**Portable electric radiant floor heater**

**Who and why**
- For people who sit in a cold room and want warmth at once, without heating the whole room.
- It stands on the floor, warms a person seated 0.5 to 1 m away, and goes back into a cupboard.

**Goals**
- Two heat levels, 750 W and 1500 W, at 230 V from an earthed 16 A wall socket.
- At most 500 mm wide, 320 mm high and 330 mm deep, with handle and controls.
- At most 3.3 kg.
- Carried in one hand: the handle takes 100 N and leaves 35 mm for the fingers.
- A repairer can replace a worn heat source without destroying other parts.

**Safety and duty**
- Dry indoor rooms; household heater rules EN 60335-1 and EN 60335-2-30.
- Stays standing on a 15° slope in any direction.
- No opening lets a 12 mm finger reach hot or live parts.
- The front guard leaves at least 60% of its area open before the heat source, and takes a 5 kg weight on a 100 mm disc without lasting damage.
- Heating stops if the heater falls over. If it is covered, heating stops and stays off until the user acts.
- The mains cord withstands a 60 N pull.
- The heat control survives a strong hand at the end of its travel.

**Business**
- 60,000 a year.
- Middle-priced: cost matters, after safety.

**The maker**
- A household-appliance maker working in sheet metal and plastics.
- The press with hours free for long perforating work is limited to 20 t. Larger presses are shared, with time for one stroke a piece.
- Final assembly is by hand, with ordinary drivers.

## Design

**Aiming from the floor**

The heat has to climb from floor level to a seated body, in a heater no higher than 320 mm. An upright body would shine at the shins. It would also be too tall: the end panels I need, from foot to handle, measure 382 mm along the body. So I lean the body back until its face lies 44° from the floor. The beam then rises at 46°, and its axis passes 0.65 m up at half a metre and 1.17 m up at one metre. The same panels now stand 279 mm high.

Each end panel is a leaf whose lower tip is the front foot, with a leg running down and back. The floor contacts lie about 229 mm apart from front to back. The middle of the body is 131 mm up and 109 mm behind the front contact. Even with the centre of mass 30 mm too high and 30 mm too far forward, the heater tips forward only at atan(79/161), or 26°. Separate rear legs would allow a smaller mould but add two joints in the load path, so I mould leg and panel as one.

**Two levels of heat**

One 1500 W tube would need a second winding or electronics to give half power. Two 750 W quartz elements in parallel need only a switch. Each is 230²/750 = 70.5 ohms, and both together draw 6.5 A. They lie level, so that the hot coils don't slump to one end. Their ceramic caps have shoulders 365 mm apart between end plates 366 mm apart, so the quartz is never clamped. Flats on the caps keep them from turning in the plates.

A single trough behind them would have its focus midway between the tubes, where neither lies. I use twin troughs of 45 mm radius with a ridge between. Each tube lies about 26 mm from the mirror, a little beyond its 22 mm focus, which gives a broad beam. Bright aluminium 1050-H14, 0.5 mm thick, rolls to this section from film-covered strip and needs no polishing. Four tabs bend over the right end plate. Four stay straight in slots in the left one, where the sheet has 1 mm to grow. At an estimated 115 °C it uses 365 × 23e-6 × 95 = 0.8 mm of that.

**A guard the small press can punch**

A welded wire guard would need its own frame and still leave the top and bottom of the body to close. One sheet of 0.8 mm DC01 does all three. It is curved to 337 mm radius for stiffness and has 30 rows of slots 5.2 mm high. With 2.5 mm webs the slotted field is 62% open. Punching the whole field at once would take over 500 t. A single row takes about 18 t, too near the limit, so gang punches cut at most five slots at a time, for about 9 t. The sheet is then rolled and gets a silicone stoving paint.

The rear shell is also 0.8 mm DC01, made in a progressive die with one stroke a piece on a shared press. Thirty slots, 5 by 50 mm, let room air in low and out high behind the reflector. More air leaves through slots along the grille's top corner. The end plates are 1 mm stainless 430, one shape for both ends. They stay bright without a coating, and their tapped collars stay bare for earthing. Toothed washers under three screws bond grille, shell and left plate; the shell's collar for the grille's must be free of paint. The right plate and the reflector have earth studs of their own.

**Plastic next to hot steel**

The panels carry switches and mains wiring and will be touched, so I want plastic. I expect about 120 °C at the rim, which rules out ABS. PBT-GF30 V0 with a 2.5 mm wall serves, provided the rim barely meets the grille. It laps over it by 2.5 mm, across 1.5 mm of air. Only four ears, 14 mm wide, run on to the rim screws, with two thin ribs bridging the air at each. The panels are injection moulded, open to the inside, with 1° of draft and side cores for the screw holes. A walled box inside each encloses the terminals and has its own vents.

The handle could be moulded, but a steel tube also ties the two panel tips together. At 25 by 1.2 mm and 356 mm between sockets, 100 N gives 8,900 Nmm over 510 mm³, or 17 MPa. The hand sets its diameter, not the load. It is sawn, drilled, polished and chromed.

**Switching off**

Live passes a tip-over switch, a thermal fuse and a cut-out before it reaches the selector. The tip-over switch is a pendulum, because the body hangs clear of the floor and a plunger would need a linkage. The 135 °C cut-out sits on the reflector's back, above the upper tube, so that is the tube the first position lights. It holds itself open until the user switches off. A one-shot 192 °C fuse backs it up.

The selector is a bought rotary switch with a 6 mm shaft. I take 2 Nm as a strong hand. Ribs in the knob meet stops on the panel 2° past each end position, so the switch's own end stops are spared, provided its maker confirms that it turns that far. The cord is clamped down in the right leg, in room air, 65 mm behind the body. Knob and cap are PC-ABS and the clamp is PBT-GF30, all moulded. Elements, switches, lamp, cord and screws are bought.

**Putting it together, and taking it apart**

The reflector, with cut-out and fuse, is tabbed to the right plate, and the rear shell is screwed on. Through the open front the elements go in, and the left plate slides over their caps and the straight tabs. Then come the element leads and the grille. The right panel is fitted out separately, wired while held off, and pushed on. Bar, left panel, screws and knob follow. To change an element, the panels and grille come off, the leads of both elements are undone, and the left plate slides away after two screws. No tab is bent back.

**Check against the brief**

- Heat levels: met, 750 and 1500 W at 230 V.
- Warming a seated person: the beam's axis is right; its spread is to be tested.
- Size: met, 452 mm wide over the knob, 279 high, 292 deep, against 500, 320 and 330.
- Mass: met, about 2.9 kg. Sheet metal is 1.9, the bar 0.27, and panels and bought parts make up the rest. A full-length cord adds little more than 0.1; the limit is 3.3.
- Handle: finger room met, 43 mm for the 35 asked. The bar sees only 17 MPa at 100 N, but the plastic sockets and panels that carry it are to be tested. How warm the bar gets is to be measured.
- Slope: met by the sum above, 26° for 15°; the rear and side contacts lie farther from the middle than the front ones.
- Finger: met, the widest outside slot is 5.2 mm, the finger 12.
- Guard opening: met, about 62% where 60% is needed.
- 5 kg on the guard: to be tested. With 2 mm webs I estimate 2.7 mm of sag, with 60 mm to the tubes, but the corners of a few bars may yield. That would be lasting damage, so the webs are 2.5 mm, which gives each bar a quarter more section and lets a little less heat through; the test must show that it's enough, once the corner stress is worked out anew. If that is too high, the sheet must be thicker.
- Falling over: to be tested.
- Covering: to be tested. With one tube lit I expect only about 155 °C at the cut-out, a thin margin for one that opens at 150 °C. So it opens at 135 °C, midway between that and the 115 °C I expect of the reflector in use; that it stays closed at full heat is to be tested too.
- Cord pull: to be tested.
- Control: 2 Nm puts 52 N on each knob rib, about 47 MPa at its root, near the 55 or so at which PC-ABS yields; the ribs must be thicker, then tested.
- Element change: met.
- EN 60335: to be tested as a whole.
- Hand assembly: the screws take ordinary drivers; nuts also need spanners, which the maker has yet to accept.
- Cost: not costed. The 20 t press: met, about 9 t. Volume: open; 345 slots, at most five a stroke, make over 4 million strokes a year, and the press's free hours must be checked.

The weakest spot is the ribs at the rim screws, which I expect at about 135 °C, at the top of what PBT-GF30 bears. The 2.5 mm webs catch more of the heat than the 2 mm I reckoned with, so I'll measure there first; before release the ribs must become spacers of a plastic that bears more, such as PPS. The reflector's lips come within about 9 mm of the shell's edge and 6 mm of the grille's corners, which narrows the air path. When the cut-out trips, the reflector has used about all its room to grow, so the 1 mm gap must be widened. Only a single plate stands between the tubes and the wiring; the air at the switches, rated 125 and 150 °C, must be measured.

design.py (build123d, millimetres) builds the pieces and their assembly, and ends with product, the parts list, where each made piece names the folder of its shop programs. Its other words: bodies: what moves as one, the first standing still; joins: how the copies of a body hold; joints: a tree, each at 0 in the pose drawn; holds_by: the pair that keeps a setting, or hand, or load; stops: copies that meet at the end of a range; cables: drawn only; order: each copy with the way it comes from, and how far; show: about six seconds of the product at work; set: formed after fitting; yearly: how many are made in a year; spec: the ratings, loads, sizes and flows of such a product. Part 1 of 2:

FILE: design.py
"""Two-tube quartz heater, 750 / 1500 W.

Pieces are drawn in the body's frame: X up the slope of the grille, Y out through the grille, Z across the heater.
"""
from functools import cache
from math import acos, cos, degrees, radians, sin, sqrt, tan

from build123d import *


# Sheet-metal body
SLOPE = 44  # of the body, from the floor
HALF = 181  # middle to a panel's rim
INNER = 183  # middle to an end plate
T, BEND_R = 0.8, 1  # steel sheet, inside radius of folds
FACE_R, FACE_Y, FACE_ANGLE = 337, 74, 19.75  # the grille's curve: radius, crown, half angle
ARC_Y = FACE_Y - FACE_R
SIDE, CORNER_R, GRILLE_END = 130, 22, -3  # top and bottom faces
GRILLE_Z, EAR_ANGLE, EAR_Z = 183.5, 1.2, 194  # the hot grille ends just under the rims; only four narrow ears run on to the screws
ROWS, ROW_PITCH, WEB, SLOT_R, FIELD = 30, 7.7, 2.5, 0.8, 164
WEBS = ((22, 57.5, 80.5, 116, 139), (0, 28, 51, 86.5, 109.5, 145))  # right half of odd and even rows
VENTS, VENT_PITCH, VENT_W = 15, 21.5, 5
TOP_VENT_L, TOP_VENT_ANGLE = 12, 71
REAR_VENT_L = 50
SEAM_Y, SEAM_Z = 24, (-155.5, 0, 155.5)  # screws along the bottom
LAP_Y, KNEE_Y, BACK_X, BACK_Y = 31, -5, 55, -50  # rear shell
SHELL_NOTCH = (84, 1.5)  # clears the bends of the plates' flanges
PLATE_T = 1
OUTER = INNER + PLATE_T
THREAD_D, CLEAR_D, RIM_HOLE_D = 4, 4.5, 4.8  # the screws of rims, seams and back are all M4 x 8
COLLAR_H = {T: 1, PLATE_T: 1.1}  # tapped: sheet and collar hold 2.5 and 3 turns
RIM_SCREW_ANGLE, FLANGE_HOLE = 12, 6.5
FLANGE_W, FLANGE_H, RELIEF_W, RELIEF_L = 16, 12, 1.5, 3
BACK_FLANGE_X, BACK_FLANGE_H, BACK_FLANGE_HOLE, WINDOW_L = (-30, 30), 15, 9, 18
PLATE_X, PLATE_R, PLATE_ANGLE = SIDE - T - 0.4, FACE_R - T - 0.1, 18.75
LOBE = ((25, -66), (25, -80))  # the plate's rear lobe, inside the leg
LOBE_HOLES = ((-19, -72), (19, -72))  # a 40 mm driver passes the back of the shell
WIRE_HOLE, WIRE_HOLE_D = (98, -4), 12
EARTH = (-60, -32)  # the earth stud in the right plate

# Reflector and elements
FOIL = 0.5
RIDGE_Y, TROUGH, TROUGH_R, MOUTH, LIP = -8, (52, -36), 45, (117, 42), (122, 38)
TABS = ((1, 30), (2, 47), (3, 12), (4, 71.5))  # flank and distance along it
TAB_W, TAB_L, TAB_R, TAB_POINT, TAB_SLOT, TAB_SLOT_L = 8, 4, 0.5, 2, 1.2, 10
TUBES, TUBE_D, CAP_D, CAP_L = ((-44.5, 3), (44.5, 3)), 12, 17, 10
SPIGOT, SPIGOT_L, SPIGOT_PLAY = (14, 11), 9, 0.6
END_PLAY = 1  # of elements, reflector and bar
SHOULDER, FREE_END = INNER - END_PLAY / 2, END_PLAY - INNER
LUG_Z, LUG_T, LUG_L, WASHER_T, NUT_H = SHOULDER + SPIGOT_L + 3, 0.8, 13, 0.5, 3.2  # M4 terminals
CUTOUT_AT, CUTOUT_PITCH, CUTOUT_HOLE, CUTOUT_TABS = 68, 24, 3.4, (6.5, -6.5)  # KSD301, at mid-length above the upper tube
CUTOUT_Z = -VENT_PITCH / 2  # its tabs lie between two vents of the shell
CLIP, CLIP_REACH, CLIP_SQUEEZE, FUSE_D, FUSE_L = (4, -38), 8, 0.5, 6, 30  # from the cut-out; the fuse in its sleeve
BOND_AT, BOND_Z = 33, 160  # the reflector's own earth stud

# End panels; heights are from the rim's edge
WALL, DRAFT, EDGE_R = 2.5, 1, 3.5
RIB, RIB_DRAFT = 1.5, 0.5
RIM_GAP, SPACER_PITCH, SPACER_PLAY = 1.5, 8, 0.2  # air between grille and rim, bridged only by two ribs at each screw
RIM_R = FACE_R + RIM_GAP + WALL
TIP_R, TIP_ANGLE, FOOT_R, FOOT_ANGLE = 16, 35, 35, -28.3
BELLY_R, BELLY_X, NECK_R = 215, -25, 190
CROWN, CROWN_Y, DOME_R = 34.5, 3, 165
DOME = ((-188, 17.5, 2), (-88, 31, 0), (12, CROWN, CROWN_Y), (112, 26.5, 14), (212, 17.5, 10))  # arches: x, height, y
HUB, HUB_R = (12, 0), 41
LEG_H, LEG_TOE_X, LEG_CORNER_R, LEG_BEVEL = 33, 4, 9, 0.75  # the bevel lies inside
PAD_INSET, PAD_RISE, PAD_EDGE_R = 5, 1, 1.5
LEG_RIBS, LEG_RIB_Z = (-95, -130), 22
FOOT_RIBS, FOOT_RIB_L, FOOT_RIB_Z = (-31, -39), 4, 4  # angles on the belly, reach, height
EJECTOR, EJECTOR_D = (-138, -8, 21.3), 10  # ring inside the foot
BAR_D, SOCKET_D, SOCKET_OUT = 25, 29, 3
BAR_WALL, SOCKET_BORE, SOCKET_END, SOCKET_LEAD = 1.2, 25.7, 13, 0.5
BAR_L = 2 * (HALF + SOCKET_END) - END_PLAY
BAR_SCREW_Z, BAR_PILOT_D, BAR_HOLE_D, BAR_DRAW = 6, 2.3, 3.4, 0.2  # an ST2.9 screw from behind draws each end against its socket
SEAT, BOX_INSET, BOX_CORNER = OUTER - HALF, 0.3, ((PLATE_X, 30), (101, 70))  # the wiring box's wall stands on the end plate
BOX_VENTS, BOX_VENT_PITCH, BOX_VENT = 6, 10, (4, 14)  # room air enters the lower rear wall and leaves by the upper
FORKS, FORK_L, FORK_Z, LEAD_D = ((72, -22, 30), (45, 36, 160), (-8, 34, 190), (-30, -22, 180), (-34, -11, 180)), 4, 16, 2.4  # hold the leads: x, y, their way
BOSS_D, BOSS_HOLE, DECK = 7, 3, 17
WELL_D, WELL_Z, SHAFT_HOLE = 47.5, 33.5, 8  # behind the knob
LAMP, LAMP_HOLE, LENS_D, LAMP_Z, LAMP_L = (-101, 10), 10, 11.5, 28.2, 18  # 10 mm snap-in indicator
SWITCH_PITCH, TILT_AT, TILT_PITCH, TILT_Z, EAR_T = 44, (80, 22), 32, 14, 2
BLOCK_AT, BLOCK_Z, BLOCK_FLOOR = (38, -37), 20, 3  # the box's wall keeps the block from turning
CORD_D, CORD_Z, NOTCH_W, GROMMET_LIP = 7, 13, 10, 2
CLAMP_AT, CLAMP_PITCH, CLAMP_SIZE, CLAMP_Z = (0, -115), 18, (27, 10, 4), 11  # down in the leg, in room air
CORD_GAP, CLAMP_RIDGE, TAKE_UP = 4.5, 1.2, 0.5  # the clamp rides on the squeezed cord, short of its bosses

# Knob
KNOB_D, KNOB_H, KNOB_WALL, KNOB_EDGE_R, KNOB_Z = 46, 20, 2, 3, 34.5
DISC_D, DISC_T, POINTER_D = 28, 1.8, 3.5
SHAFT_D, SHAFT_FLAT, SHAFT_IN = 6, 4.6, 15.5  # 6 mm D shaft
COLLET_D, COLLET_Z, SLIT_W, RING_T, RING_H = 9.5, 6.5, 1.5, 0.7, 5  # slit hub and its spring ring
PEG_D, PEG_PITCH, PEG_HEAD = 2.5, 18, (4.5, 1.2)
TURN, OVERTRAVEL, STOP_R, STOP_W, STOP_H = 90, 2, 18.3, 2, 6  # the stops lie just past the switch's end detents

UP = (Align.CENTER, Align.CENTER, Align.MIN)
DOWN = (Align.CENTER, Align.CENTER, Align.MAX)


def on_arc(r, angle):
    """A point at radius r about the centre of the grille's curve, angle degrees up from its crown."""
    return Vector(r * sin(radians(angle)), ARC_Y + r * cos(radians(angle)))


def on_face(r, angle, z=0):
    """The plane tangent there: x up the slope, z outward."""
    return Plane(on_arc(r, angle) + (0, 0, z), Vector(1, 0).rotate(Axis.Z, -angle), Vector(0, 1).rotate(Axis.Z, -angle))


def both_ways(half):
    """A path (x, y, radius) from its right half; a point at x = 0 stands once."""
    return [(-x, y, r) for x, y, r in half[::-1] if x] + list(half)


def on_side(path, i, along, z=0):
    """The plane on side i of a path: x along it, z into the metal."""
    start, end = Vector(path[i][:2]), Vector(path[i + 1][:2])
    way = (end - start).normalized()
    return Plane(start + way * along + (0, 0, z), way, way.rotate(Axis.Z, 90))


# Sections of the sheet pieces: corners and their radii, with the metal on the left
APEX_Y = ARC_Y + FACE_R / cos(radians(FACE_ANGLE))
CORNER_Y = APEX_Y - SIDE * tan(radians(FACE_ANGLE))
CORNER_CENTRE = Vector(SIDE - CORNER_R, CORNER_Y - CORNER_R * tan(radians(45 - FACE_ANGLE / 2)))
GRILLE = both_ways([(0, APEX_Y, FACE_R), (SIDE, CORNER_Y, CORNER_R), (SIDE, GRILLE_END, 0)])[::-1]
SHELL = both_ways([(BACK_X, BACK_Y, BEND_R + T), (SIDE - T, KNEE_Y, BEND_R + T), (SIDE - T, LAP_Y, 0)])
REFLECTOR = both_ways([(0, RIDGE_Y, 2), (*TROUGH, TROUGH_R), (*MOUTH, BEND_R), (*LIP, 0)])
VENT_Z = [VENT_PITCH * (i - (VENTS - 1) / 2) for i in range(VENTS)]
FACET_L = Vector(SIDE - T - BACK_X, KNEE_Y - BACK_Y).length
FLANGE_Z = INNER + FLANGE_HOLE
BACK_SCREW_Z = OUTER - BACK_FLANGE_HOLE
SHELL_COLLARS = ((0, LAP_Y - SEAM_Y), (4, SEAM_Y - KNEE_Y))
CUTOUT, BOND = on_side(REFLECTOR, 4, CUTOUT_AT, CUTOUT_Z), on_side(REFLECTOR, 1, BOND_AT, BOND_Z)

# The leaf is a chain of tangent circles; the heater stands on the one at its foot
TIP, FOOT = on_arc(RIM_R - TIP_R, TIP_ANGLE), on_arc(RIM_R - FOOT_R, FOOT_ANGLE)
BELLY = Vector(BELLY_X, FOOT.Y + sqrt((BELLY_R - FOOT_R) ** 2 - (BELLY_X - FOOT.X) ** 2))
SPAN, REACH = TIP - BELLY, BELLY_R + NECK_R
NECK = BELLY + SPAN.normalized().rotate(Axis.Z, -degrees(acos((SPAN.length**2 + REACH**2 - (TIP_R + NECK_R) ** 2) / (2 * SPAN.length * REACH)))) * REACH
LEAF = ((Vector(0, ARC_Y), RIM_R), (FOOT, FOOT_R), (BELLY, BELLY_R), (NECK, -NECK_R), (TIP, TIP_R))
SKY = Vector(sin(radians(SLOPE)), cos(radians(SLOPE)))
HEIGHT = FOOT_R - FOOT.dot(SKY)
BODY = Plane((0, 0, HEIGHT), (0, SKY.Y, SKY.X), (1, 0, 0)).location


def slots(row):
    """Middle and length of each slot in a row of the grille, counted from the top."""
    half = [*WEBS[row % 2], FIELD + WEB / 2]
    webs = sorted({*half, *(-w for w in half)})
    return [((a + b) / 2, b - a - WEB) for a, b in zip(webs, webs[1:])]


def row_angle(row):
    return ((ROWS - 1) / 2 - row) * ROW_PITCH / radians(FACE_R - T / 2)


def section(path, t):
    with BuildSketch() as sketch:
        with BuildLine():
            FilletPolyline([p[:2] for p in path], radius=[p[2] for p in path[1:-1]])
            offset(amount=t, side=Side.LEFT)
        make_face()
    return sketch.sketch


def collars(t, *planes):
    """Tapped collars, drawn up from the sheet's underside."""
    with Locations(*planes):
        Cylinder((THREAD_D + t) / 2, t + COLLAR_H[t], align=UP)
        Cylinder(THREAD_D / 2, 6, mode=Mode.SUBTRACT)


def slot_row(row):
    with BuildPart() as cutters:
        with BuildSketch():
            for middle, length in slots(row):
                with Locations((0, middle)):
                    RectangleRounded(ROW_PITCH - WEB, length, SLOT_R)
        extrude(amount=1, both=True)
    return cutters.part


def make_grille():
    with BuildPart() as grille:
        extrude(section(GRILLE, T), EAR_Z, both=True)
        with BuildSketch(Plane.XY.offset(GRILLE_Z), Plane.XY.offset(-EAR_Z)):
            Rectangle(3 * SIDE, 3 * FACE_Y)
            for a in (-RIM_SCREW_ANGLE, RIM_SCREW_ANGLE):
                Polygon((0, ARC_Y), on_arc(2 * FACE_R, a + EAR_ANGLE), on_arc(2 * FACE_R, a - EAR_ANGLE), align=None, mode=Mode.SUBTRACT)
        extrude(amount=EAR_Z - GRILLE_Z, mode=Mode.SUBTRACT)
        with BuildSketch(Plane(CORNER_CENTRE, (0, 0, 1), Vector(0, 1).rotate(Axis.Z, -TOP_VENT_ANGLE)).offset(CORNER_R)):
            with Locations([(z, 0) for z in VENT_Z]):
                SlotOverall(TOP_VENT_L, VENT_W, rotation=90)
        with BuildSketch(*RIM_SCREWS, *SEAM_SCREWS):
            Circle(CLEAR_D / 2)
        extrude(amount=2, both=True, mode=Mode.SUBTRACT)
        rows = [slot_row(0), slot_row(1)]
        add([on_face(FACE_R, row_angle(i)) * rows[i % 2] for i in range(ROWS)], mode=Mode.SUBTRACT)
    return grille.part


def make_rear_shell():
    with BuildPart() as shell:
        extrude(section(SHELL, T), INNER, both=True)
        with BuildSketch(*[on_side(SHELL, i, FACET_L / 2, z) for i in (1, 3) for z in VENT_Z]):
            SlotOverall(REAR_VENT_L, VENT_W)
        with BuildSketch(*BACK_SCREWS):
            Circle(CLEAR_D / 2)
        with BuildSketch(Plane.XZ.offset(-BACK_Y)), GridLocations(0, 2 * INNER, 1, 2):
            Rectangle(SHELL_NOTCH[0], 2 * SHELL_NOTCH[1])
        extrude(amount=2, both=True, mode=Mode.SUBTRACT)
        collars(T, *[on_side(SHELL, i, along, z) for i, along in SHELL_COLLARS for z in SEAM_Z])
    return shell.part


def straight_tab(start, end):
    """A pointed tab from z = start to z = end."""
    with BuildPart() as tab:
        with BuildSketch():
            with Locations((0, -(start + end) / 2)):
                outline = Rectangle(TAB_W, abs(end - start))
            chamfer(outline.vertices().sort_by(lambda v: abs(v.Y))[-2:], TAB_POINT)
        extrude(amount=FOIL)
    return tab.part


def bent_tab():
    outside = OUTER + FOIL
    with BuildPart() as tab:
        with BuildSketch(Plane.YZ):
            add(section([(-INNER, FOIL, 0), (-outside, FOIL, TAB_R + FOIL), (-outside, -TAB_R - TAB_L, 0)], FOIL))
        extrude(amount=TAB_W / 2, both=True)
        chamfer(tab.edges().filter_by(Axis.Y).group_by(Axis.Z)[0], TAB_POINT)
    return tab.part


TAB_END = OUTER - TAB_R + radians(90) * (TAB_R + FOIL / 2) + TAB_L


def make_reflector(bent=True):
    """Twin troughs. Four tabs are bent over the right plate; four stay straight in the left plate's slots, where the hot
    sheet can grow and the plate slides off to change an element."""
    with BuildPart() as reflector:
        extrude(Pos(0, 0, FREE_END) * section(REFLECTOR, FOIL), INNER - FREE_END, dir=(0, 0, 1))
        with Locations(CUTOUT), Locations(*GUARD_SCREWS):
            Cylinder(CUTOUT_HOLE / 2, 4, mode=Mode.SUBTRACT)
        with Locations(BOND):
            Cylinder(CLEAR_D / 2, 4, mode=Mode.SUBTRACT)
        tabs = [bent_tab() if bent else straight_tab(INNER, TAB_END), straight_tab(FREE_END, -TAB_END)]
        add([on_side(REFLECTOR, *at) * tab for at in TABS for tab in tabs])
    return reflector.part


PLATE_APEX_Y = ARC_Y + PLATE_R / cos(radians(PLATE_ANGLE))
PLATE = both_ways([(0, PLATE_APEX_Y, PLATE_R), (PLATE_X, PLATE_APEX_Y - PLATE_X * tan(radians(PLATE_ANGLE)), CORNER_R + 2),
                   (PLATE_X, KNEE_Y, 2), (BACK_X, BACK_Y, 2), *[(*p, 5) for p in LOBE]])
FRONT_FLANGES = [Location(on_arc(PLATE_R, a), -a) for a in (-RIM_SCREW_ANGLE, RIM_SCREW_ANGLE)]
BACK_FLANGES = [Pos(x, BACK_Y + T + PLATE_T) for x in BACK_FLANGE_X]
TAB_SLOTS = [on_side(REFLECTOR, *at).offset(TAB_SLOT / 2 - TAB_R) for at in TABS]
WIRE_HOLES = (WIRE_HOLE, (-WIRE_HOLE[0], WIRE_HOLE[1]))


def flange(height, screw):
    with BuildPart() as part:
        with BuildSketch(Plane.YZ):
            add(section([(-RELIEF_L, 0, 0), (0, 0, BEND_R + PLATE_T), (0, height, 0)], PLATE_T))
        extrude(amount=FLANGE_W / 2, both=True)
        collars(PLATE_T, screw)
    return part.part


def make_end_plate():
    """One shape for both ends. Two flanges fold outward under the panel's rim. Two fold inward under the rear shell, beside
    the lobe that holds the leg."""
    front = flange(FLANGE_H, Plane((0, 0, FLANGE_HOLE), z_dir=(0, -1, 0)))
    back = flange(BACK_FLANGE_H, Plane((0, -PLATE_T, BACK_FLANGE_HOLE), z_dir=(0, 1, 0))).mirror(Plane.XY.offset(PLATE_T / 2))
    with BuildPart() as plate:
        with BuildSketch():
            with BuildLine():
                FilletPolyline([p[:2] for p in PLATE], radius=[p[2] for p in PLATE], close=True)
            make_face()
            with Locations(*FRONT_FLANGES, *BACK_FLANGES), Locations((0, WINDOW_L / 2 - RELIEF_L)):
                Rectangle(FLANGE_W + 2 * RELIEF_W, WINDOW_L, mode=Mode.SUBTRACT)
            with Locations(*TUBES):
                SlotOverall(SPIGOT[0] + SPIGOT_PLAY, SPIGOT[1] + SPIGOT_PLAY, mode=Mode.SUBTRACT)
            with Locations(*[Location(p.origin, Vector(1, 0).get_signed_angle(p.x_dir, Vector(0, 0, 1))) for p in TAB_SLOTS]):
                SlotOverall(TAB_SLOT_L, TAB_SLOT, mode=Mode.SUBTRACT)
            for places, d in ((WIRE_HOLES, WIRE_HOLE_D), ((*LOBE_HOLES, EARTH), CLEAR_D)):
                with Locations(*places):
                    Circle(d / 2, mode=Mode.SUBTRACT)
        extrude(amount=PLATE_T, dir=(0, 0, 1))
        add([*[at * front for at in FRONT_FLANGES], *[at * back for at in BACK_FLANGES]])
    return plate.part


def leaf_body(inset):
    """The leaf under its dome, inset from the outer face."""
    rings = [(c, r - inset) for c, r in LEAF]
    meets = [a + (b - a) * (p / (p - q)) for (a, p), (b, q) in zip(rings, rings[1:] + rings[:1])]
    with BuildPart() as leaf:
        with BuildSketch():
            with BuildLine():
                for i, (_, r) in enumerate(rings):
                    RadiusArc(meets[i - 1], meets[i], -r)
            make_face()
        extrude(amount=CROWN + 5, taper=DRAFT)
        for x, height, y in DOME:
            with BuildSketch(Plane.YZ.offset(x)):
                with BuildLine():
                    arch = CenterArc((y, height - DOME_R), DOME_R - inset, 45, 90)
                    Line(arch @ 0, arch @ 1)
                make_face()
        loft(mode=Mode.INTERSECT)
        fillet(leaf.faces().sort_by(Axis.Z)[-1].edges(), EDGE_R - inset)
    return leaf.part


def leg_outline(inset):
    """Round the hub, down to the floor and back up in a shallow curve."""
    r, (x, y) = HUB_R, HUB
    heel, toe = [(s, -(HEIGHT + s * SKY.X) / SKY.Y) for s in (x - r, LEG_TOE_X)]
    with BuildSketch() as leg:
        with BuildLine():
            hub = CenterArc(HUB, r, 0, 180)
            Polyline(hub @ 1, heel, toe)
            TangentArc(hub @ 0, toe, tangent=(0, -1))
        make_face()
        fillet(leg.vertices().sort_by(Axis.Y)[:2], LEG_CORNER_R)
        if inset:
            offset(amount=-inset)
    return leg.sketch


def leg_body(inset):
    """The leg grows out of the dome; its raised middle runs on round the hub."""
    top = CROWN + PAD_RISE - inset
    with BuildPart() as leg:
        extrude(leg_outline(inset), LEG_H - inset, taper=DRAFT)
        border = leg.faces().sort_by(Axis.Z)[-1].edges()
        if inset:
            chamfer(border, LEG_BEVEL)
        else:
            fillet(border, EDGE_R)
        split(bisect_by=Plane.XZ.offset(PAD_INSET))
    with BuildPart() as pad:
        extrude(Pos(0, 0, DECK) * leg_outline(PAD_INSET + inset), CROWN - DECK + 5, taper=DRAFT)
        with BuildSketch(Plane.YZ):
            with BuildLine():
                flat = Line((-HEIGHT * 2, top), (CROWN_Y, top))
                brow = JernArc(flat @ 1, flat % 1, DOME_R + PAD_RISE - inset, -30)
                Polyline(brow @ 1, (-HEIGHT * 2, 0), flat @ 0)
            make_face()
        extrude(amount=2 * HUB_R, both=True, mode=Mode.INTERSECT)
        if not inset:
            border = pad.edges() - pad.edges().filter_by(Axis.X)
            fillet(border.filter_by(lambda e: e.bounding_box().min.Z > DECK + 1), PAD_EDGE_R)
    return [leg.part, pad.part]


@cache
def hull(inset):
    return leaf_body(inset) + leg_body(inset)


def posts(places, z):
    """Screw bosses from height z up to the dome."""
    lean = CROWN * tan(radians(RIB_DRAFT))
    with BuildPart() as bosses:
        with Locations(*[(*p, z) for p in places]):
            Cone(BOSS_D / 2, BOSS_D / 2 + lean, CROWN, align=UP)
            Cone(BOSS_HOLE / 2, BOSS_HOLE / 2 - lean, CROWN, align=UP, mode=Mode.SUBTRACT)
    return bosses.part


def rib(at, angle, length, z):
    with BuildPart() as part:
        with BuildSketch(Plane.XY.offset(z)), Locations(at):
            Rectangle(length, RIB, rotation=angle)
        extrude(amount=CROWN + 2 - z, taper=-RIB_DRAFT)
    return part.part


def pair(at, pitch, angle=0):
    return [(p.X, p.Y) for p in (Vector(at) + Vector(s * pitch / 2, 0).rotate(Axis.Z, angle) for s in (-1, 1))]


RIM_SCREWS = [on_face(FACE_R, a, z) for z in (FLANGE_Z, -FLANGE_Z) for a in (-RIM_SCREW_ANGLE, RIM_SCREW_ANGLE)]
SEAM_SCREWS = [Plane((s * SIDE, SEAM_Y, z), z_dir=(s, 0, 0)) for s in (-1, 1) for z in SEAM_Z]
BACK_SCREWS = [Plane((x, BACK_Y, z), z_dir=(0, -1, 0)) for z in (BACK_SCREW_Z, -BACK_SCREW_Z) for x in BACK_FLANGE_X]
GUARD_SCREWS = [*pair((0, 0), CUTOUT_PITCH), CLIP]  # of cut-out and fuse
RIM_HOLES = [Plane(on_face(RIM_R - WALL / 2, a, FLANGE_Z - HALF).origin, z_dir=(0, 1, 0)) for a in (-RIM_SCREW_ANGLE, RIM_SCREW_ANGLE)]  # parallel, so that the side pins draw one way
BAR_HOLE = Plane(TIP + (0, -TIP_R, BAR_SCREW_Z), z_dir=(0, -1, 0))
SWITCH_SCREWS, TILT_SCREWS, CLAMP_SCREWS = pair(HUB, SWITCH_PITCH, 90), pair(TILT_AT, TILT_PITCH, -SLOPE), pair(CLAMP_AT, CLAMP_PITCH)
NOTCH = Plane((CLAMP_AT[0], BACK_Y + BOX_INSET + RIB / 2, CORD_Z), (1, 0, 0), (0, -1, 0))

def seats():
    """The wells in which knob and lens sit, with their holes."""
    with BuildPart() as wells:
        for at, z, seat_d, hole_d in ((HUB, WELL_Z, WELL_D, SHAFT_HOLE), (LAMP, LAMP_Z, LENS_D + 0.5, LAMP_HOLE)):
            with Locations((*at, z)):
                Cylinder(seat_d / 2, 5, align=UP)
                Cylinder(hole_d / 2, WALL, align=DOWN)
    return wells.part


def knob_stops():
    """Two arcs in the well; the knob's ribs meet their ends and keep a hand's force off the shaft."""
    with BuildPart() as stops:
        with BuildSketch(Plane.XY.offset(WELL_Z), mode=Mode.PRIVATE) as arcs, Locations(HUB):
            Circle(STOP_R + STOP_W)
            Circle(STOP_R, mode=Mode.SUBTRACT)
            for angle in (OVERTRAVEL, -TURN - OVERTRAVEL):
                Rectangle(KNOB_D, RIB, rotation=angle, mode=Mode.SUBTRACT)
        for arc in arcs.sketch.faces().sort_by(SortBy.AREA)[:2]:
            extrude(arc, STOP_H, dir=(0, 0, 1), taper=RIB_DRAFT)
    return stops.part


def notch_outline():
    """The cord's notch in the wall of the wiring box; it is open toward the end plate."""
    with BuildSketch() as notch:
        Circle(NOTCH_W / 2)
        Trapezoid(NOTCH_W + 0.4, CORD_Z, 90 - DRAFT * 0.9, align=(Align.CENTER, Align.MAX))
    return notch.sketch


def wiring_box(controls):
    half = [(BACK_X, BACK_Y, 0), (PLATE_X, KNEE_Y, 0), *[(*p, 0) for p in BOX_CORNER]]
    with BuildPart() as box:
        for inset, taper, mode in ((0, -RIB_DRAFT, Mode.ADD), (RIB, RIB_DRAFT, Mode.SUBTRACT)):
            with BuildSketch(Plane.XY.offset(SEAT)):
                Polygon(*[p[:2] for p in both_ways(half)], (0, FACE_Y + 30), align=None)
                offset(amount=-BOX_INSET - inset, kind=Kind.INTERSECTION)
            extrude(amount=CROWN, taper=taper, mode=mode)
        with BuildSketch(*[on_side(SHELL, i, FACET_L / 2, SEAT + BOX_VENT[1] / 2) for i in (1, 3)]), GridLocations(BOX_VENT_PITCH, 0, BOX_VENTS, 1):
            Trapezoid(*BOX_VENT, 90 - DRAFT, rotation=180)
        extrude(amount=2 * RIB, both=True, mode=Mode.SUBTRACT)
        if controls:
            extrude(NOTCH * notch_outline(), RIB, both=True, mode=Mode.SUBTRACT)
    return box.part


def bar_socket():
    with BuildPart() as socket:
        with BuildSketch(Plane.XY.offset(-SOCKET_OUT)):
            Circle(SOCKET_D / 2)
        extrude(amount=CROWN, taper=-RIB_DRAFT)
        with BuildSketch(Plane.XY.offset(-SOCKET_OUT)):
            Circle(SOCKET_BORE / 2)
        extrude(amount=CROWN, taper=RIB_DRAFT, mode=Mode.SUBTRACT)
        with Locations((0, 0, -SOCKET_OUT)):
            Cone(SOCKET_BORE / 2 + SOCKET_LEAD, SOCKET_BORE / 2 - SOCKET_LEAD, SOCKET_OUT, align=UP, mode=Mode.SUBTRACT)
    return Pos(TIP) * socket.part


def spacers():
    """The ribs beside the rim screws; a ramp leads the grille's ears under them."""
    with BuildPart() as spacer:
        add(rib((0, SPACER_PLAY + RIM_GAP), 90, 2 * RIM_GAP, SEAT))
        chamfer(spacer.edges().group_by(Axis.Z)[0].sort_by(Axis.Y)[0], RIM_GAP)
    return [Location(on_arc(FACE_R, a), -a) * Pos(at) * spacer.part for a in (-RIM_SCREW_ANGLE, RIM_SCREW_ANGLE) for at in pair((0, 0), SPACER_PITCH)]


def panel(controls):
    """A shell that is open to the inside, with a walled wiring box over the end plate and a socket for the bar."""
    socket = bar_socket()
    with BuildPart() as room:
        add(hull(WALL))
        ribs = [rib(TIP, 90, BAR_D + 1, SOCKET_END), *[rib((HUB[0], y), 0, 2 * HUB_R, LEG_RIB_Z) for y in LEG_RIBS]]
        ribs += [rib(BELLY + Vector(0, WALL - BELLY_R).rotate(Axis.Z, a), 90 + a, 2 * FOOT_RIB_L, FOOT_RIB_Z) for a in FOOT_RIBS]
        add([wiring_box(controls), socket, posts(LOBE_HOLES, SEAT), *ribs, *spacers()], mode=Mode.SUBTRACT)
        add(Pos(EJECTOR) * make_ring(EJECTOR_D, EJECTOR_D - 2.5, 5), mode=Mode.SUBTRACT)
        if controls:
            with Locations((*HUB, WELL_Z - WALL)):
                Cone(WELL_D / 2 + 1, WELL_D / 2 + 6, 5, align=UP, mode=Mode.SUBTRACT)
            with Locations((*LAMP, LAMP_Z - WALL)):
                Cone(LENS_D / 2 + 2, LENS_D / 2 + 5, 3, align=UP, mode=Mode.SUBTRACT)
            add([posts(SWITCH_SCREWS, DECK), posts(TILT_SCREWS, TILT_Z), posts([BLOCK_AT], BLOCK_Z), posts(CLAMP_SCREWS, CLAMP_Z + TAKE_UP)], mode=Mode.SUBTRACT)
            add(rib(CLAMP_AT, 0, CLAMP_PITCH - BOSS_D + 2, CLAMP_Z + CORD_GAP), mode=Mode.SUBTRACT)
            add([rib(at, a + 90, FORK_L, FORK_Z) for x, y, a in FORKS for at in pair((x, y), FORK_L + LEAD_D, a + 90)], mode=Mode.SUBTRACT)
    with BuildPart() as shell:
        add(hull(0))
        add(room.part, mode=Mode.SUBTRACT)
        add(split(socket, Plane.XY, Keep.BOTTOM, mode=Mode.PRIVATE))
        with BuildSketch(*RIM_HOLES):
            Circle(RIM_HOLE_D / 2)
        extrude(amount=WALL, both=True, mode=Mode.SUBTRACT)
        with BuildSketch(BAR_HOLE):
            Circle(BAR_HOLE_D / 2)
        extrude(amount=2 * WALL, both=True, mode=Mode.SUBTRACT)
        if controls:
            add(seats(), mode=Mode.SUBTRACT)
            add(knob_stops())
    return shell.part


def make_right_panel():
    return panel(controls=True)


def make_left_panel():
    return panel(controls=False).mirror(Plane.XY)


def make_carry_bar():
    with BuildPart() as bar:
        with BuildSketch():
            Circle(BAR_D / 2)
            Circle(BAR_D / 2 - BAR_WALL, mode=Mode.SUBTRACT)
        extrude(amount=BAR_L / 2, both=True)
        with BuildSketch(Plane.XZ), GridLocations(0, 2 * (HALF + BAR_SCREW_Z), 1, 2):
            Circle(BAR_PILOT_D / 2)
        extrude(amount=BAR_D, mode=Mode.SUBTRACT)
    return bar.part


def d_section(under=0):
    with BuildSketch() as d:
        Circle((SHAFT_D - under) / 2)
        split(bisect_by=Plane.YZ.offset(SHAFT_FLAT - SHAFT_D / 2 - under / 2), keep=Keep.BOTTOM)
    return d.sketch


def make_knob():
    floor = KNOB_H - DISC_T
    with BuildPart() as knob:
        with BuildSketch():
            Circle(KNOB_D / 2)
        extrude(amount=KNOB_H, taper=2 * DRAFT)
        fillet(knob.edges().sort_by(Axis.Z)[-1], KNOB_EDGE_R)
        with BuildSketch():
            Circle(KNOB_D / 2 - KNOB_WALL)
        extrude(amount=floor - KNOB_WALL, taper=2 * DRAFT, mode=Mode.SUBTRACT)
        with BuildSketch(Plane.XY.offset(floor - KNOB_WALL)):
            Circle(KNOB_D / 2 - KNOB_WALL - 1.5)
            Circle(DISC_D / 2 + KNOB_WALL, mode=Mode.SUBTRACT)
        extrude(amount=DISC_T, mode=Mode.SUBTRACT)
        with BuildSketch(), PolarLocations(STOP_R, 2):
            Rectangle(KNOB_D / 2 - KNOB_WALL / 2 - STOP_R - 0.3, RIB, align=(Align.MIN, Align.CENTER))
        extrude(amount=floor - 0.1, taper=-RIB_DRAFT)
        with BuildSketch(Plane.XY.offset(COLLET_Z)):
            Circle(COLLET_D / 2)
        extrude(amount=floor - KNOB_WALL - COLLET_Z, taper=-RIB_DRAFT)
        with BuildSketch(Plane.XY.offset(COLLET_Z)):
            Rectangle(SLIT_W, COLLET_D + 1)
        extrude(amount=SHAFT_IN - COLLET_Z, taper=RIB_DRAFT, mode=Mode.SUBTRACT)
        extrude(d_section(0.03), SHAFT_IN, mode=Mode.SUBTRACT)
        extrude(Pos(0, 0, COLLET_Z) * d_section(-0.8), 1.5, taper=17, mode=Mode.SUBTRACT)
        with BuildSketch(Plane.XY.offset(floor)):
            Circle(DISC_D / 2 + 0.1)
            with Locations((-DISC_D / 2, 0)):
                Circle(POINTER_D / 2 - 0.1, mode=Mode.SUBTRACT)
        extrude(amount=DISC_T, mode=Mode.SUBTRACT)
        with GridLocations(0, PEG_PITCH, 1, 2):
            Cylinder(PEG_D / 2 + 0.15, KNOB_H, align=UP, mode=Mode.SUBTRACT)
    return knob.part


def make_knob_cap(head=PEG_HEAD):
    """Its notch sits on the knob's pointer; two pegs pass through the knob and are heat-staked inside."""
    with BuildPart() as cap:
        with BuildSketch():
            Circle(DISC_D / 2)
            with Locations((-DISC_D / 2, 0)):
                Circle(POINTER_D / 2, mode=Mode.SUBTRACT)
        extrude(amount=DISC_T)
        with GridLocations(0, PEG_PITCH, 1, 2):
            Cylinder(PEG_D / 2, KNOB_WALL, align=DOWN)
            with Locations((0, 0, -KNOB_WALL)):
                Cylinder(head[0] / 2, head[1], align=DOWN)
    return cap.part


def make_cord_clamp():
    with BuildPart() as clamp:
        with BuildSketch():
            SlotOverall(*CLAMP_SIZE[:2])
            with GridLocations(CLAMP_PITCH, 0, 2, 1):
                Circle(CLEAR_D / 2, mode=Mode.SUBTRACT)
        extrude(amount=-CLAMP_SIZE[2])
        with BuildSketch(), GridLocations(0, 7, 1, 2):
            Rectangle(CORD_D + 3, RIB + 0.5)
        extrude(amount=CLAMP_RIDGE, taper=20)
    return clamp.part


# Bought parts
def make_screw(d, length, head_d, head_h, point=0):
    with BuildPart() as screw:
        Cylinder(head_d / 2, head_h, align=UP)
        fillet(screw.edges().sort_by(Axis.Z)[-1], head_h / 2)
        with BuildSketch(Plane.XY.offset(head_h)):
            Rectangle(d, d / 4)
            Rectangle(d / 4, d)
        extrude(amount=-head_h / 2, mode=Mode.SUBTRACT)
        Cylinder(d / 2, length - point, align=DOWN)
        if point:
            with Locations((0, 0, -length)):
                Cone(d / 10, d / 2, point, align=UP)
    return screw.part


def make_nut(d, across, height):
    with BuildPart() as nut:
        with BuildSketch():
            RegularPolygon(across / 2, 6, major_radius=False)
            Circle(d / 2, mode=Mode.SUBTRACT)
        extrude(amount=height)
    return nut.part


def make_ring(d, bore, height):
    with BuildPart() as ring:
        Cylinder(d / 2, height, align=UP)
        Cylinder(bore / 2, height, align=UP, mode=Mode.SUBTRACT)
    return ring.part


def make_knob_ring():
    return make_ring(COLLET_D + 2 * RING_T, COLLET_D, RING_H) - Box(SLIT_W, COLLET_D, 2 * RING_H, align=(Align.CENTER, Align.MIN, Align.CENTER))


def make_ring_lug():
    with BuildPart() as lug:
        with BuildSketch():
            Circle(4)
            Rectangle(LUG_L, 3, align=(Align.MIN, Align.CENTER))
            Circle(2.15, mode=Mode.SUBTRACT)
        extrude(amount=LUG_T)
        with BuildSketch(Plane.YZ.offset(LUG_L)), Locations((0, 2.1)):
            Circle(2)
        extrude(amount=-6)
    return lug.part


def make_grommet(bore, hole, gap, lip):
    with BuildPart() as grommet:
        Cylinder(hole / 2 + lip, gap + 4)
        fillet(grommet.edges().filter_by(GeomType.CIRCLE), 0.8)
        add(Pos(0, 0, -gap / 2) * make_ring(2 * hole, hole, gap), mode=Mode.SUBTRACT)
        Cylinder(bore / 2, gap + 4, mode=Mode.SUBTRACT)
    return grommet.part


def make_cord_grommet():
    """D-shaped: it slides into the notch and fills it, and the end plate bears on its flat side."""
    groove = RIB + 0.3
    with BuildPart() as grommet:
        with BuildSketch(Plane.XY.offset(groove / 2), Plane.XY.offset(-groove / 2 - GROMMET_LIP)):
            SlotCenterPoint((0, -CORD_Z), (0, 0), NOTCH_W + 2 * GROMMET_LIP)
        extrude(amount=GROMMET_LIP)
        extrude(notch_outline(), groove / 2, both=True)
        split(bisect_by=Plane.XZ.offset(CORD_Z - SEAT), keep=Keep.BOTTOM)
        Hole(CORD_D / 2)
    return grommet.part


def make_quartz_tube():
    with BuildPart() as tube:
        Cylinder(TUBE_D / 2, 2 * (SHOULDER - 3))
        Cylinder(TUBE_D / 2 - 1, 2 * SHOULDER, mode=Mode.SUBTRACT)
    return tube.part


def make_ceramic_cap():
    # It is cemented to the tube; the cement is left out
    with BuildPart() as cap:
        Cylinder(CAP_D / 2, CAP_L, align=DOWN)
        with BuildSketch():
            SlotOverall(*SPIGOT)
        extrude(amount=SPIGOT_L)
        chamfer(cap.faces().sort_by(Axis.Z)[-1].edges(), 1)
        with Locations((0, 0, -3)):
            Cylinder(TUBE_D / 2, CAP_L, align=DOWN, mode=Mode.SUBTRACT)
        Cylinder(2, 3 * CAP_L, mode=Mode.SUBTRACT)
    return cap.part


def make_heating_coil():
    """Cold tails and an M4 stud at each end; a spanner holds its back nut while the terminal nut is tightened."""
    with BuildPart() as coil:
        with BuildSketch(Plane.XZ):
            Polygon((0, 150), (4.3, 149), (4.3, 0), (4.8, 0), (4.8, 150), (0.5, 152), (0.5, SHOULDER - 6), (2, SHOULDER - 6),
                    (2, LUG_Z + 6), (0, LUG_Z + 6), align=None)
        revolve(axis=Axis.Z)
        with BuildSketch(Plane.XY.offset(LUG_Z)):
            RegularPolygon(3.5, 6, major_radius=False)
        extrude(amount=-3)
        mirror(about=Plane.XY)
    return coil.part


def switch_case(size, pitch, tabs):
    """A case with two screw ears along y, whose faces lie at z = 0, and 6.3 mm tabs toward -x."""
    with BuildPart() as case:
        Box(*size)
        with BuildSketch():
            SlotCenterToCenter(pitch, 8, rotation=90)
            with GridLocations(0, pitch, 1, 2):
                Circle(2, mode=Mode.SUBTRACT)
        extrude(amount=-EAR_T)
        with Locations([(-size[0] / 2, y) for y in tabs]):
            Box(16, 0.8, 6.3)
    return case.part


def make_rotary_switch():
    return switch_case((32, 32, 16), SWITCH_PITCH, (-10, 0, 10)) - Cylinder(SHAFT_D / 2 + 0.05, 10, align=UP)


def make_switch_shaft():
    with BuildPart() as shaft:
        Cylinder(SHAFT_D / 2, KNOB_Z - DECK - 1, align=UP)
        extrude(d_section(), KNOB_Z - DECK + SHAFT_IN)
    return shaft.part


def make_tip_over_switch():
    return switch_case((20, 22, 15), TILT_PITCH, (-5, 5))


def make_terminal_block():
    with BuildPart() as block:
        Box(18, 21, 15, align=DOWN)
        with Locations(Plane.XY.offset(-15).rotated((180, 0, 0))):
            CounterBoreHole(2, 3.5, 15 - BLOCK_FLOOR)
            with GridLocations(9, 13, 2, 2):
                Hole(2.25, 4)
        with BuildSketch(Plane.YZ.offset(9), Plane.YZ.offset(-7)), Locations((-6.5, -6), (6.5, -6)):
            Circle(2)
        extrude(amount=-2, mode=Mode.SUBTRACT)
    return block.part


def make_cut_out():
    with BuildPart() as cutout:
        with BuildSketch():
            SlotCenterToCenter(CUTOUT_PITCH, 7)
            with GridLocations(CUTOUT_PITCH, 0, 2, 1):
                Circle(1.6, mode=Mode.SUBTRACT)
        extrude(amount=-FOIL)
        Cylinder(8, 11, align=DOWN)
        with Locations([(x, 0, -11) for x in CUTOUT_TABS]):
            Box(0.8, 6.3, 8, align=DOWN)
    return cutout.part


def make_thermal_fuse():
    return Cylinder(FUSE_D / 2, FUSE_L, rotation=(90, 0, 0))


def make_fuse_clip():
    """Its foot lies under the nut; its bow is lower than the sleeve, and presses the fuse onto the reflector."""
    with BuildPart() as clip:
        with BuildSketch(Plane.XZ):
            with Locations((-CLIP_REACH, 0)):
                SlotCenterToCenter(FUSE_D - 2 * CLIP_SQUEEZE, FUSE_D + 2 * FOIL, rotation=90)
            Rectangle(2 * CLIP_REACH - FUSE_D, 2 * FOIL)
            with Locations((-CLIP_REACH, 0)):
                SlotCenterToCenter(FUSE_D - 2 * CLIP_SQUEEZE, FUSE_D, rotation=90, mode=Mode.SUBTRACT)
        extrude(amount=4, both=True)
        split(bisect_by=Plane.XY, keep=Keep.BOTTOM)
        Hole(1.6)
    return clip.part


def make_neon_lamp():
    with BuildPart() as lamp:
        Cylinder(LENS_D / 2, 1.5, align=UP)
        fillet(lamp.edges().sort_by(Axis.Z)[-1], 1.2)
        Cylinder(LAMP_HOLE / 2 - 0.15, LAMP_L, align=DOWN)
        with Locations((0, 0, -WALL - 0.05)):
            Cone(LAMP_HOLE / 2 - 0.15, LAMP_HOLE / 2 + 0.3, 3, align=DOWN)
    return lamp.part


def make_plug():
    """CEE 7/7, lying on its side with the pins toward -x."""
    # Its earth contacts are left out
    with BuildPart() as plug:
        with BuildSketch():
            Polygon((0, 0), (52, 0), (52, 5), (36, 7), (22, 18), (0, 18), align=None)
        revolve(axis=Axis.X)
        with BuildSketch(Plane.YZ), GridLocations(19, 0, 2, 1):
            Circle(2.4)
        extrude(amount=-19)
    return plug.part


# Places
RIGHT, LEFT = BODY * Pos(0, 0, HALF), BODY * Pos(0, 0, -HALF)
ENDS = (BODY, BODY * Rot(0, 180, 0))
FLIP = Rot(180, 0, 0)
RIM_SEAT = RIM_R - FACE_R - (FLANGE_Z - HALF - 2) * tan(radians(DRAFT))
STUDS = [BODY * Location((*EARTH, OUTER), 150), BODY * BOND.location * FLIP]
GROMMETS = [end * Pos(*at, INNER + PLATE_T / 2) for end, holes in zip(ENDS, (WIRE_HOLES, WIRE_HOLES[:1])) for at in holes]  # only neutral passes the left plate
CASE_SCREWS = [*SEAM_SCREWS, *BACK_SCREWS]
BONDED = (4, 6, 8)  # a toothed washer under these earths the grille, the shell and the left plate
TERMINALS = [*[BODY * Location((*at, LUG_Z), 90) for at in TUBES], *[BODY * Location((*at, -LUG_Z), -90) * FLIP for at in TUBES],
             *STUDS, STUDS[0] * Location((0, 0, LUG_T + WASHER_T + NUT_H), -50)]  # each takes a lug, a lock washer and a nut
SWITCH, TILT, BLOCK = RIGHT * Pos(*HUB, DECK), RIGHT * Location((*TILT_AT, TILT_Z), 270 - SLOPE), RIGHT * Pos(*BLOCK_AT, BLOCK_Z)
KNOB, NEON, THERMAL = RIGHT * Pos(*HUB, KNOB_Z), RIGHT * Pos(*LAMP, LAMP_Z), BODY * CUTOUT.location
FUSE = THERMAL * Pos(CLIP) * Pos(-CLIP_REACH, 0, -FUSE_D / 2)
FITTINGS = [(*p, z - EAR_T) for places, z in ((SWITCH_SCREWS, DECK), (TILT_SCREWS, TILT_Z)) for p in places] + [(*BLOCK_AT, BLOCK_Z - BLOCK_FLOOR)]
PLUG = Pos(-20, 230, 18)

if __name__ == "__main__":
    plate, tube, cap, coil, lug = make_end_plate(), make_quartz_tube(), make_ceramic_cap(), make_heating_coil(), make_ring_lug()
    boss_screw, bar_screw = make_screw(3.5, 13, 6.6, 2.9, point=2.8), make_screw(2.9, 9.5, 5.5, 2.4, point=2.3)
    m3_screw, m3_washer, m3_nut = make_screw(3, 6, 5.6, 2.4), make_ring(6, 3.2, 0.4), make_nut(3, 5.5, 2.4)
    m4_screw, m4_washer, m4_nut = make_screw(4, 8, 8, 3.1), make_ring(8, 4.3, WASHER_T), make_nut(4, 7, NUT_H)
    grommet = make_grommet(9, WIRE_HOLE_D, PLATE_T, 1)

    assembly = Compound(children=[
        BODY * make_grille(),  # Grille-1
        BODY * make_rear_shell(),  # Rear shell-1
        BODY * make_reflector(),  # Reflector-1
        *[end * Pos(0, 0, INNER) * plate for end in ENDS],  # End plate
        RIGHT * make_right_panel(),  # Right panel-1
        LEFT * make_left_panel(),  # Left panel-1
        BODY * Pos(TIP - (0, BAR_DRAW)) * make_carry_bar(),  # Carry bar-1
        KNOB * make_knob(),  # Knob-1
        KNOB * Pos(0, 0, KNOB_H - DISC_T) * make_knob_cap(),  # Knob cap-1
        KNOB * Pos(0, 0, COLLET_Z) * make_knob_ring(),  # Knob ring-1
        RIGHT * Pos(*CLAMP_AT, CLAMP_Z) * make_cord_clamp(),  # Cord clamp-1
        *[BODY * Pos(at) * tube for at in TUBES],  # Quartz tube
        *[BODY * Pos(at) * coil for at in TUBES],  # Heating coil
        *[BODY * Pos(at) * turn * Pos(0, 0, SHOULDER) * cap for at in TUBES for turn in (Rot(), FLIP)],  # Ceramic cap
        SWITCH * make_rotary_switch(),  # Rotary switch-1
        SWITCH * make_switch_shaft(),  # Switch shaft-1
        TILT * make_tip_over_switch(),  # Tip-over switch-1
        BLOCK * make_terminal_block(),  # Terminal block-1
        THERMAL * make_cut_out(),  # Thermal cut-out-1
        FUSE * make_thermal_fuse(),  # Thermal fuse-1
        THERMAL * Pos(CLIP) * make_fuse_clip(),  # Fuse clip-1
        NEON * make_neon_lamp(),  # Neon lamp-1
        PLUG * make_plug(),  # Plug-1
        RIGHT * NOTCH.location * make_cord_grommet(),  # Cord grommet-1
        *[at * grommet for at in GROMMETS],  # Wire grommet
        *[at * lug for at in TERMINALS],  # Ring lug
        *[at * Pos(0, 0, LUG_T) * m4_washer for at in TERMINALS],  # Lock washer
        *[BODY * CASE_SCREWS[i].location * m4_washer for i in BONDED],  # Lock washer
        *[at * Pos(0, 0, LUG_T + WASHER_T) * m4_nut for at in TERMINALS],  # Terminal nut
        STUDS[0] * Pos(0, 0, -PLATE_T) * FLIP * make_screw(4, 12, 8, 3.1),  # Earth screw-1
        STUDS[1] * Pos(0, 0, -FOIL) * FLIP * m4_screw,  # Earth bond screw-1
        *[THERMAL * Pos(*at, FOIL) * m3_screw for at in GUARD_SCREWS],  # Reflector screw
        *[THERMAL * Pos(*at, -FOIL) * FLIP * m3_washer for at in GUARD_SCREWS],  # Reflector washer
        *[THERMAL * Pos(*at, -FOIL - 0.4) * FLIP * m3_nut for at in GUARD_SCREWS],  # Reflector nut
        *[BODY * at.offset(RIM_SEAT).location * m4_screw for at in RIM_SCREWS],  # Rim screw
        *[BODY * at.offset(WASHER_T * (i in BONDED)).location * m4_screw for i, at in enumerate(CASE_SCREWS)],  # Body screw
        *[end * Pos(*at, INNER) * FLIP * boss_screw for end in ENDS for at in LOBE_HOLES],  # Panel screw
        *[BODY * Pos(0, 0, z) * BAR_HOLE.offset(-0.05).location * bar_screw for z in (HALF, -HALF - 2 * BAR_SCREW_Z)],  # Bar screw
        *[RIGHT * Pos(at) * FLIP * boss_screw for at in FITTINGS],  # Fitting screw
        *[RIGHT * Pos(*at, CLAMP_Z - CLAMP_SIZE[2]) * FLIP * boss_screw for at in CLAMP_SCREWS],  # Clamp screw
    ])


def copies(name, *numbers):
    return [f"{name}-{n}" for n in numbers]


def spot(place, x=0, y=0, z=0):
    return list((place * Pos(x, y, z)).position)


def way(x=0, y=0, z=0, place=BODY):
    return list(Vector(spot(place, x, y, z)) - place.position)


def port(place, at, out):
    """A lead's end, and the way it leaves."""
    return (spot(place, *at), way(*out, place=place))


def lead(colour, start, *through, end, d=LEAD_D):
    """From one port to another, by points (x, y, z, direction) in the body's frame."""
    middle = [["body", spot(BODY, *p[:3]), way(*p[3])] for p in through]
    return {"d": d, "finish": colour, "through": [["body", *start], *middle, ["body", end[0], [-v for v in end[1]]]]}


def fork(i):
    x, y, angle = FORKS[i]
    return (x, y, HALF + FORK_Z + 3, Vector(1, 0).rotate(Axis.Z, angle))


def put(names, x=0, y=0, z=0, travel=20, place=BODY):
    return {"put": names, "from": way(x, y, z, place), "travel": travel}


def terminals(*numbers, **direction):
    return [put(copies(name, *numbers), **direction) for name in ("Ring lug", "Lock washer", "Terminal nut")]


WHITE, BLACK, STEEL = "#e6e7ec plastic", "#141416 paint", "zinc steel"
ELEMENT = "quartz heating element 230 V 750 W, 12 x 365, ceramic caps and M4 studs"
SELECTOR = "rotary switch 250 V 16 A T150, three positions 0-1-2 at 45 degrees, 6 mm D shaft"

# Live runs through block, tip-over switch, thermal fuse, cut-out and selector; the tubes' left ends return to neutral
# Earth runs to the right plate's stud and on to the reflector's; the bar lies in plastic, outside the wiring boxes
# Leads are 1.0 mm2 (the lamp's 0.5) in silicone and glass braid; the panel's forks keep them off the wall of the box as it closes
# The flag receptacles on the tabs are left out, and the cord is drawn shorter than its 1.5 m
X, Y, Z, BACK = Vector(1, 0, 0), Vector(0, 1, 0), Vector(0, 0, 1), Vector(-1, 0, 0)
LIVE, NEUTRAL, GREEN = "brown rubber", "blue rubber", "#8fb31d rubber"
SHEATH = (CLAMP_AT[0], BACK_Y + 9, CORD_Z)
L_IN, N_IN, L_OUT, N_OUT = [port(BLOCK, (s * 7, y, -6), X * s) for s in (-1, 1) for y in (6.5, -6.5)]
TILT_IN, TILT_OUT = [port(TILT, (-18, y, 0), BACK) for y in (5, -5)]
FUSE_IN, FUSE_OUT = [port(FUSE, Y * s * FUSE_L / 2, Y * s) for s in (-1, 1)]
CUT_OUT, CUT_IN = [port(THERMAL, (x, -3.15, -16), -Y) for x in CUTOUT_TABS]
COMMON, STAGE_1, STAGE_2 = [port(SWITCH, (-24, y, 0), BACK) for y in (10, 0, -10)]
NEON_L, NEON_N = [port(NEON, (0, y, -LAMP_L), X - Z) for y in (2.5, -2.5)]
LOWER_L, UPPER_L, LOWER_N, UPPER_N, PLATE_E, REFLECTOR_E, CORD_E = [port(at, (LUG_L, 0, 2.1), X) for at in TERMINALS]
WX, WY = WIRE_HOLE
CABLES = [
    {"d": CORD_D, "finish": "white rubber", "through": [
        ["body", spot(PLUG, 52), [1, 0, 0]], ["body", [110, 160, CORD_D / 2], [0.6, -1, 0]],
        ["body", spot(RIGHT, CLAMP_AT[0], CLAMP_AT[1] - 36, -8), way(0, 0.5, 1)], ["body", spot(RIGHT, CLAMP_AT[0], CLAMP_AT[1] - 8, CORD_Z), way(*Y)],
        ["body", spot(RIGHT, *SHEATH), way(*Y)]]},
    lead(LIVE, port(RIGHT, SHEATH, X + Y), (12, -30, 191, X), end=L_IN),
    lead(NEUTRAL, port(RIGHT, SHEATH, X + Y), (10, -35, 194, X), (19, -40, 194, X - Y), end=N_IN),
    lead(GREEN, port(RIGHT, SHEATH, BACK + Y), (-20, -32, 196, BACK), (-58, -34, 201, BACK), (-84, -14, 199, Y), (-73, -2, 194, X), end=CORD_E),  # the longest core
    lead(LIVE, L_OUT, fork(0), (104, -6, 198, X + Y), (114, 22, 197, Y), (105, 38, 195, BACK), end=TILT_IN),
    lead(LIVE, TILT_OUT, (104, 45, 192, X), (119, 22, 191, -Y), (106, -1, 192, BACK - Y), (WX - 1, WY + 1.5, INNER, -Z), (96, 2, 110, -Z), end=FUSE_IN),
    lead(LIVE, FUSE_OUT, (99, 6, 2, X - Y - Z / 2), end=CUT_IN),
    lead(LIVE, CUT_OUT, (106, -2, 90, Z), (WX + 0.5, WY - 1.5, INNER, Z), (86, -5, 193, BACK), (60, 14, 200, Y), fork(1), (20, 41, 198, BACK), fork(2),
         (-23, 20, 198, -Y), end=COMMON),
    lead(LIVE, STAGE_1, (-31, 16, 194, Y), (-10, 46, 194, X), (25, 33, 194, X - Y / 2), end=UPPER_L),
    lead(LIVE, STAGE_2, fork(4), (-62, 2, 200, Y), (-55, 32, 199, X), end=LOWER_L),
    lead(NEUTRAL, N_OUT, (58, -34, 202, Y), (44, -21, 206, BACK), (10, -30, 207, BACK), fork(3), (-56, -17, 205, BACK), (-84, -6, 205, BACK), (-WX, WY + 1.5, INNER, -Z),
         (-WX, WY + 1.5, -INNER, -Z), (-82, -10, -197, X - Y), (-56, -24, -197, X), end=LOWER_N),
    lead(NEUTRAL, LOWER_N, (0, -28, -197, X), end=UPPER_N),
    lead(GREEN, PLATE_E, (-90, -13, 192, BACK + Y), (-WX, WY - 1.5, INNER, -Z), (-89, -6, 166, X - Z), end=REFLECTOR_E),
    lead(LIVE, NEON_L, (-80, 20, 193, X + Y / 2), (-50, 26, 205, X), (-30, 4, 203, X - Y), end=STAGE_1, d=1.6),
    lead(NEUTRAL, NEON_N, (-82, 4, 191, X), (-56, -20, 198, X - Y), (-28, -33, 201, X), (10, -34, 202, X), (20, -40, 198, X - Y), end=N_IN, d=1.6),
]

product = {
    "name": "Two-tube quartz heater 750 / 1500 W",
    "yearly": 60000,
    "pieces": {
        "Grille": {"folder": "grille", "material": "steel DC01", "finish": BLACK},
        "Rear shell": {"folder": "rear_shell", "material": "steel DC01", "finish": BLACK},
        # These two are cut from strip that comes bright, and are not polished afterwards
        "Reflector": {"folder": "reflector", "material": "aluminium 1050-H14", "finish": "polished aluminium", "set": True},
        "End plate": {"folder": "end_plate", "material": "stainless steel 430", "finish": "polished stainless steel"},
        "Right panel": {"folder": "right_panel", "material": "PBT-GF30 V0", "finish": WHITE},
        "Left panel": {"folder": "left_panel", "material": "PBT-GF30 V0", "finish": WHITE},
        "Carry bar": {"folder": "carry_bar", "material": "mild steel S235", "finish": "chrome"},
        "Knob": {"folder": "knob", "material": "PC-ABS V0", "finish": WHITE},
        "Knob cap": {"folder": "knob_cap", "material": "PC-ABS V0", "finish": "black plastic", "set": True},
        "Cord clamp": {"folder": "cord_clamp", "material": "PBT-GF30 V0", "finish": WHITE},
        "Knob ring": {"bought": "knob spring clip, compression ring for a 9.5 mm hub", "material": "spring steel", "finish": "blackened steel", "grams": 1},
        "Quartz tube": {"bought": ELEMENT, "material": "quartz glass", "finish": "#f6f6f8 ceramic", "grams": 27},
        "Heating coil": {"bought": ELEMENT, "material": "resistance wire", "finish": "steel", "grams": 14,
                         "threads": [{"male": True, "d": 4, "pitch": 0.7, "from": [0, 0, s * LUG_Z], "to": [0, 0, s * (LUG_Z + 6)]} for s in (1, -1)]},
        "Ceramic cap": {"bought": ELEMENT, "material": "ceramic", "finish": "#e4e0d4 ceramic", "grams": 6},
        "Rotary switch": {"bought": SELECTOR, "material": "PA6-GF30 V0", "finish": "black plastic", "grams": 22},
        "Switch shaft": {"bought": SELECTOR, "material": "PA6-GF30 V0", "finish": "black plastic", "grams": 2},
        "Tip-over switch": {"bought": "tip-over safety switch 250 V 16 A T125, pendulum type", "material": "bakelite", "finish": "black plastic", "grams": 14},
        "Terminal block": {"bought": "porcelain terminal block 250 V 16 A, two ways", "material": "ceramic", "finish": "#e4e0d4 ceramic", "grams": 12},
        "Thermal cut-out": {"bought": "thermal cut-out KSD301 135 C 250 V 10 A, ceramic body, self-holding until switched off", "material": "ceramic", "finish": "steel", "grams": 5},
        "Thermal fuse": {"bought": "thermal fuse 192 C 250 V 10 A, one-shot, with crimped leads in a silicone sleeve", "material": "silicone", "finish": "white rubber", "grams": 3},
        "Fuse clip": {"bought": "one-hole clip 5.5 mm, M3", "material": "spring steel", "finish": STEEL, "grams": 1},
        "Neon lamp": {"bought": "neon indicator lamp 230 V 0.2 W with resistor and leads, 10 mm snap-in", "material": "PC", "finish": "#a01018 plastic", "grams": 3},
        "Plug": {"bought": "earthed mains plug CEE 7/7 250 V 16 A on a cord H05RR-F 3G1.0 with sleeved cores", "material": "PVC", "finish": WHITE, "grams": 45},
        "Cord grommet": {"bought": "slide-in cord grommet, D-shaped, 7 x 10 x 15 x 1.8", "material": "silicone", "finish": "black rubber", "grams": 1},
        "Wire grommet": {"bought": "grommet 9 x 12 x 1", "material": "silicone", "finish": "black rubber", "grams": 1},
        "Ring lug": {"bought": "ring terminal M4 for one or two leads of 1.0 mm2", "material": "brass", "finish": "nickel", "grams": 1},
        "Lock washer": {"bought": "toothed lock washer DIN 6797 M4", "material": "spring steel", "finish": STEEL, "grams": 0.14},
        "Reflector washer": {"bought": "toothed lock washer DIN 6797 M3", "material": "spring steel", "finish": STEEL, "grams": 0.06},
        "Terminal nut": {"bought": "ISO4032 M4"},
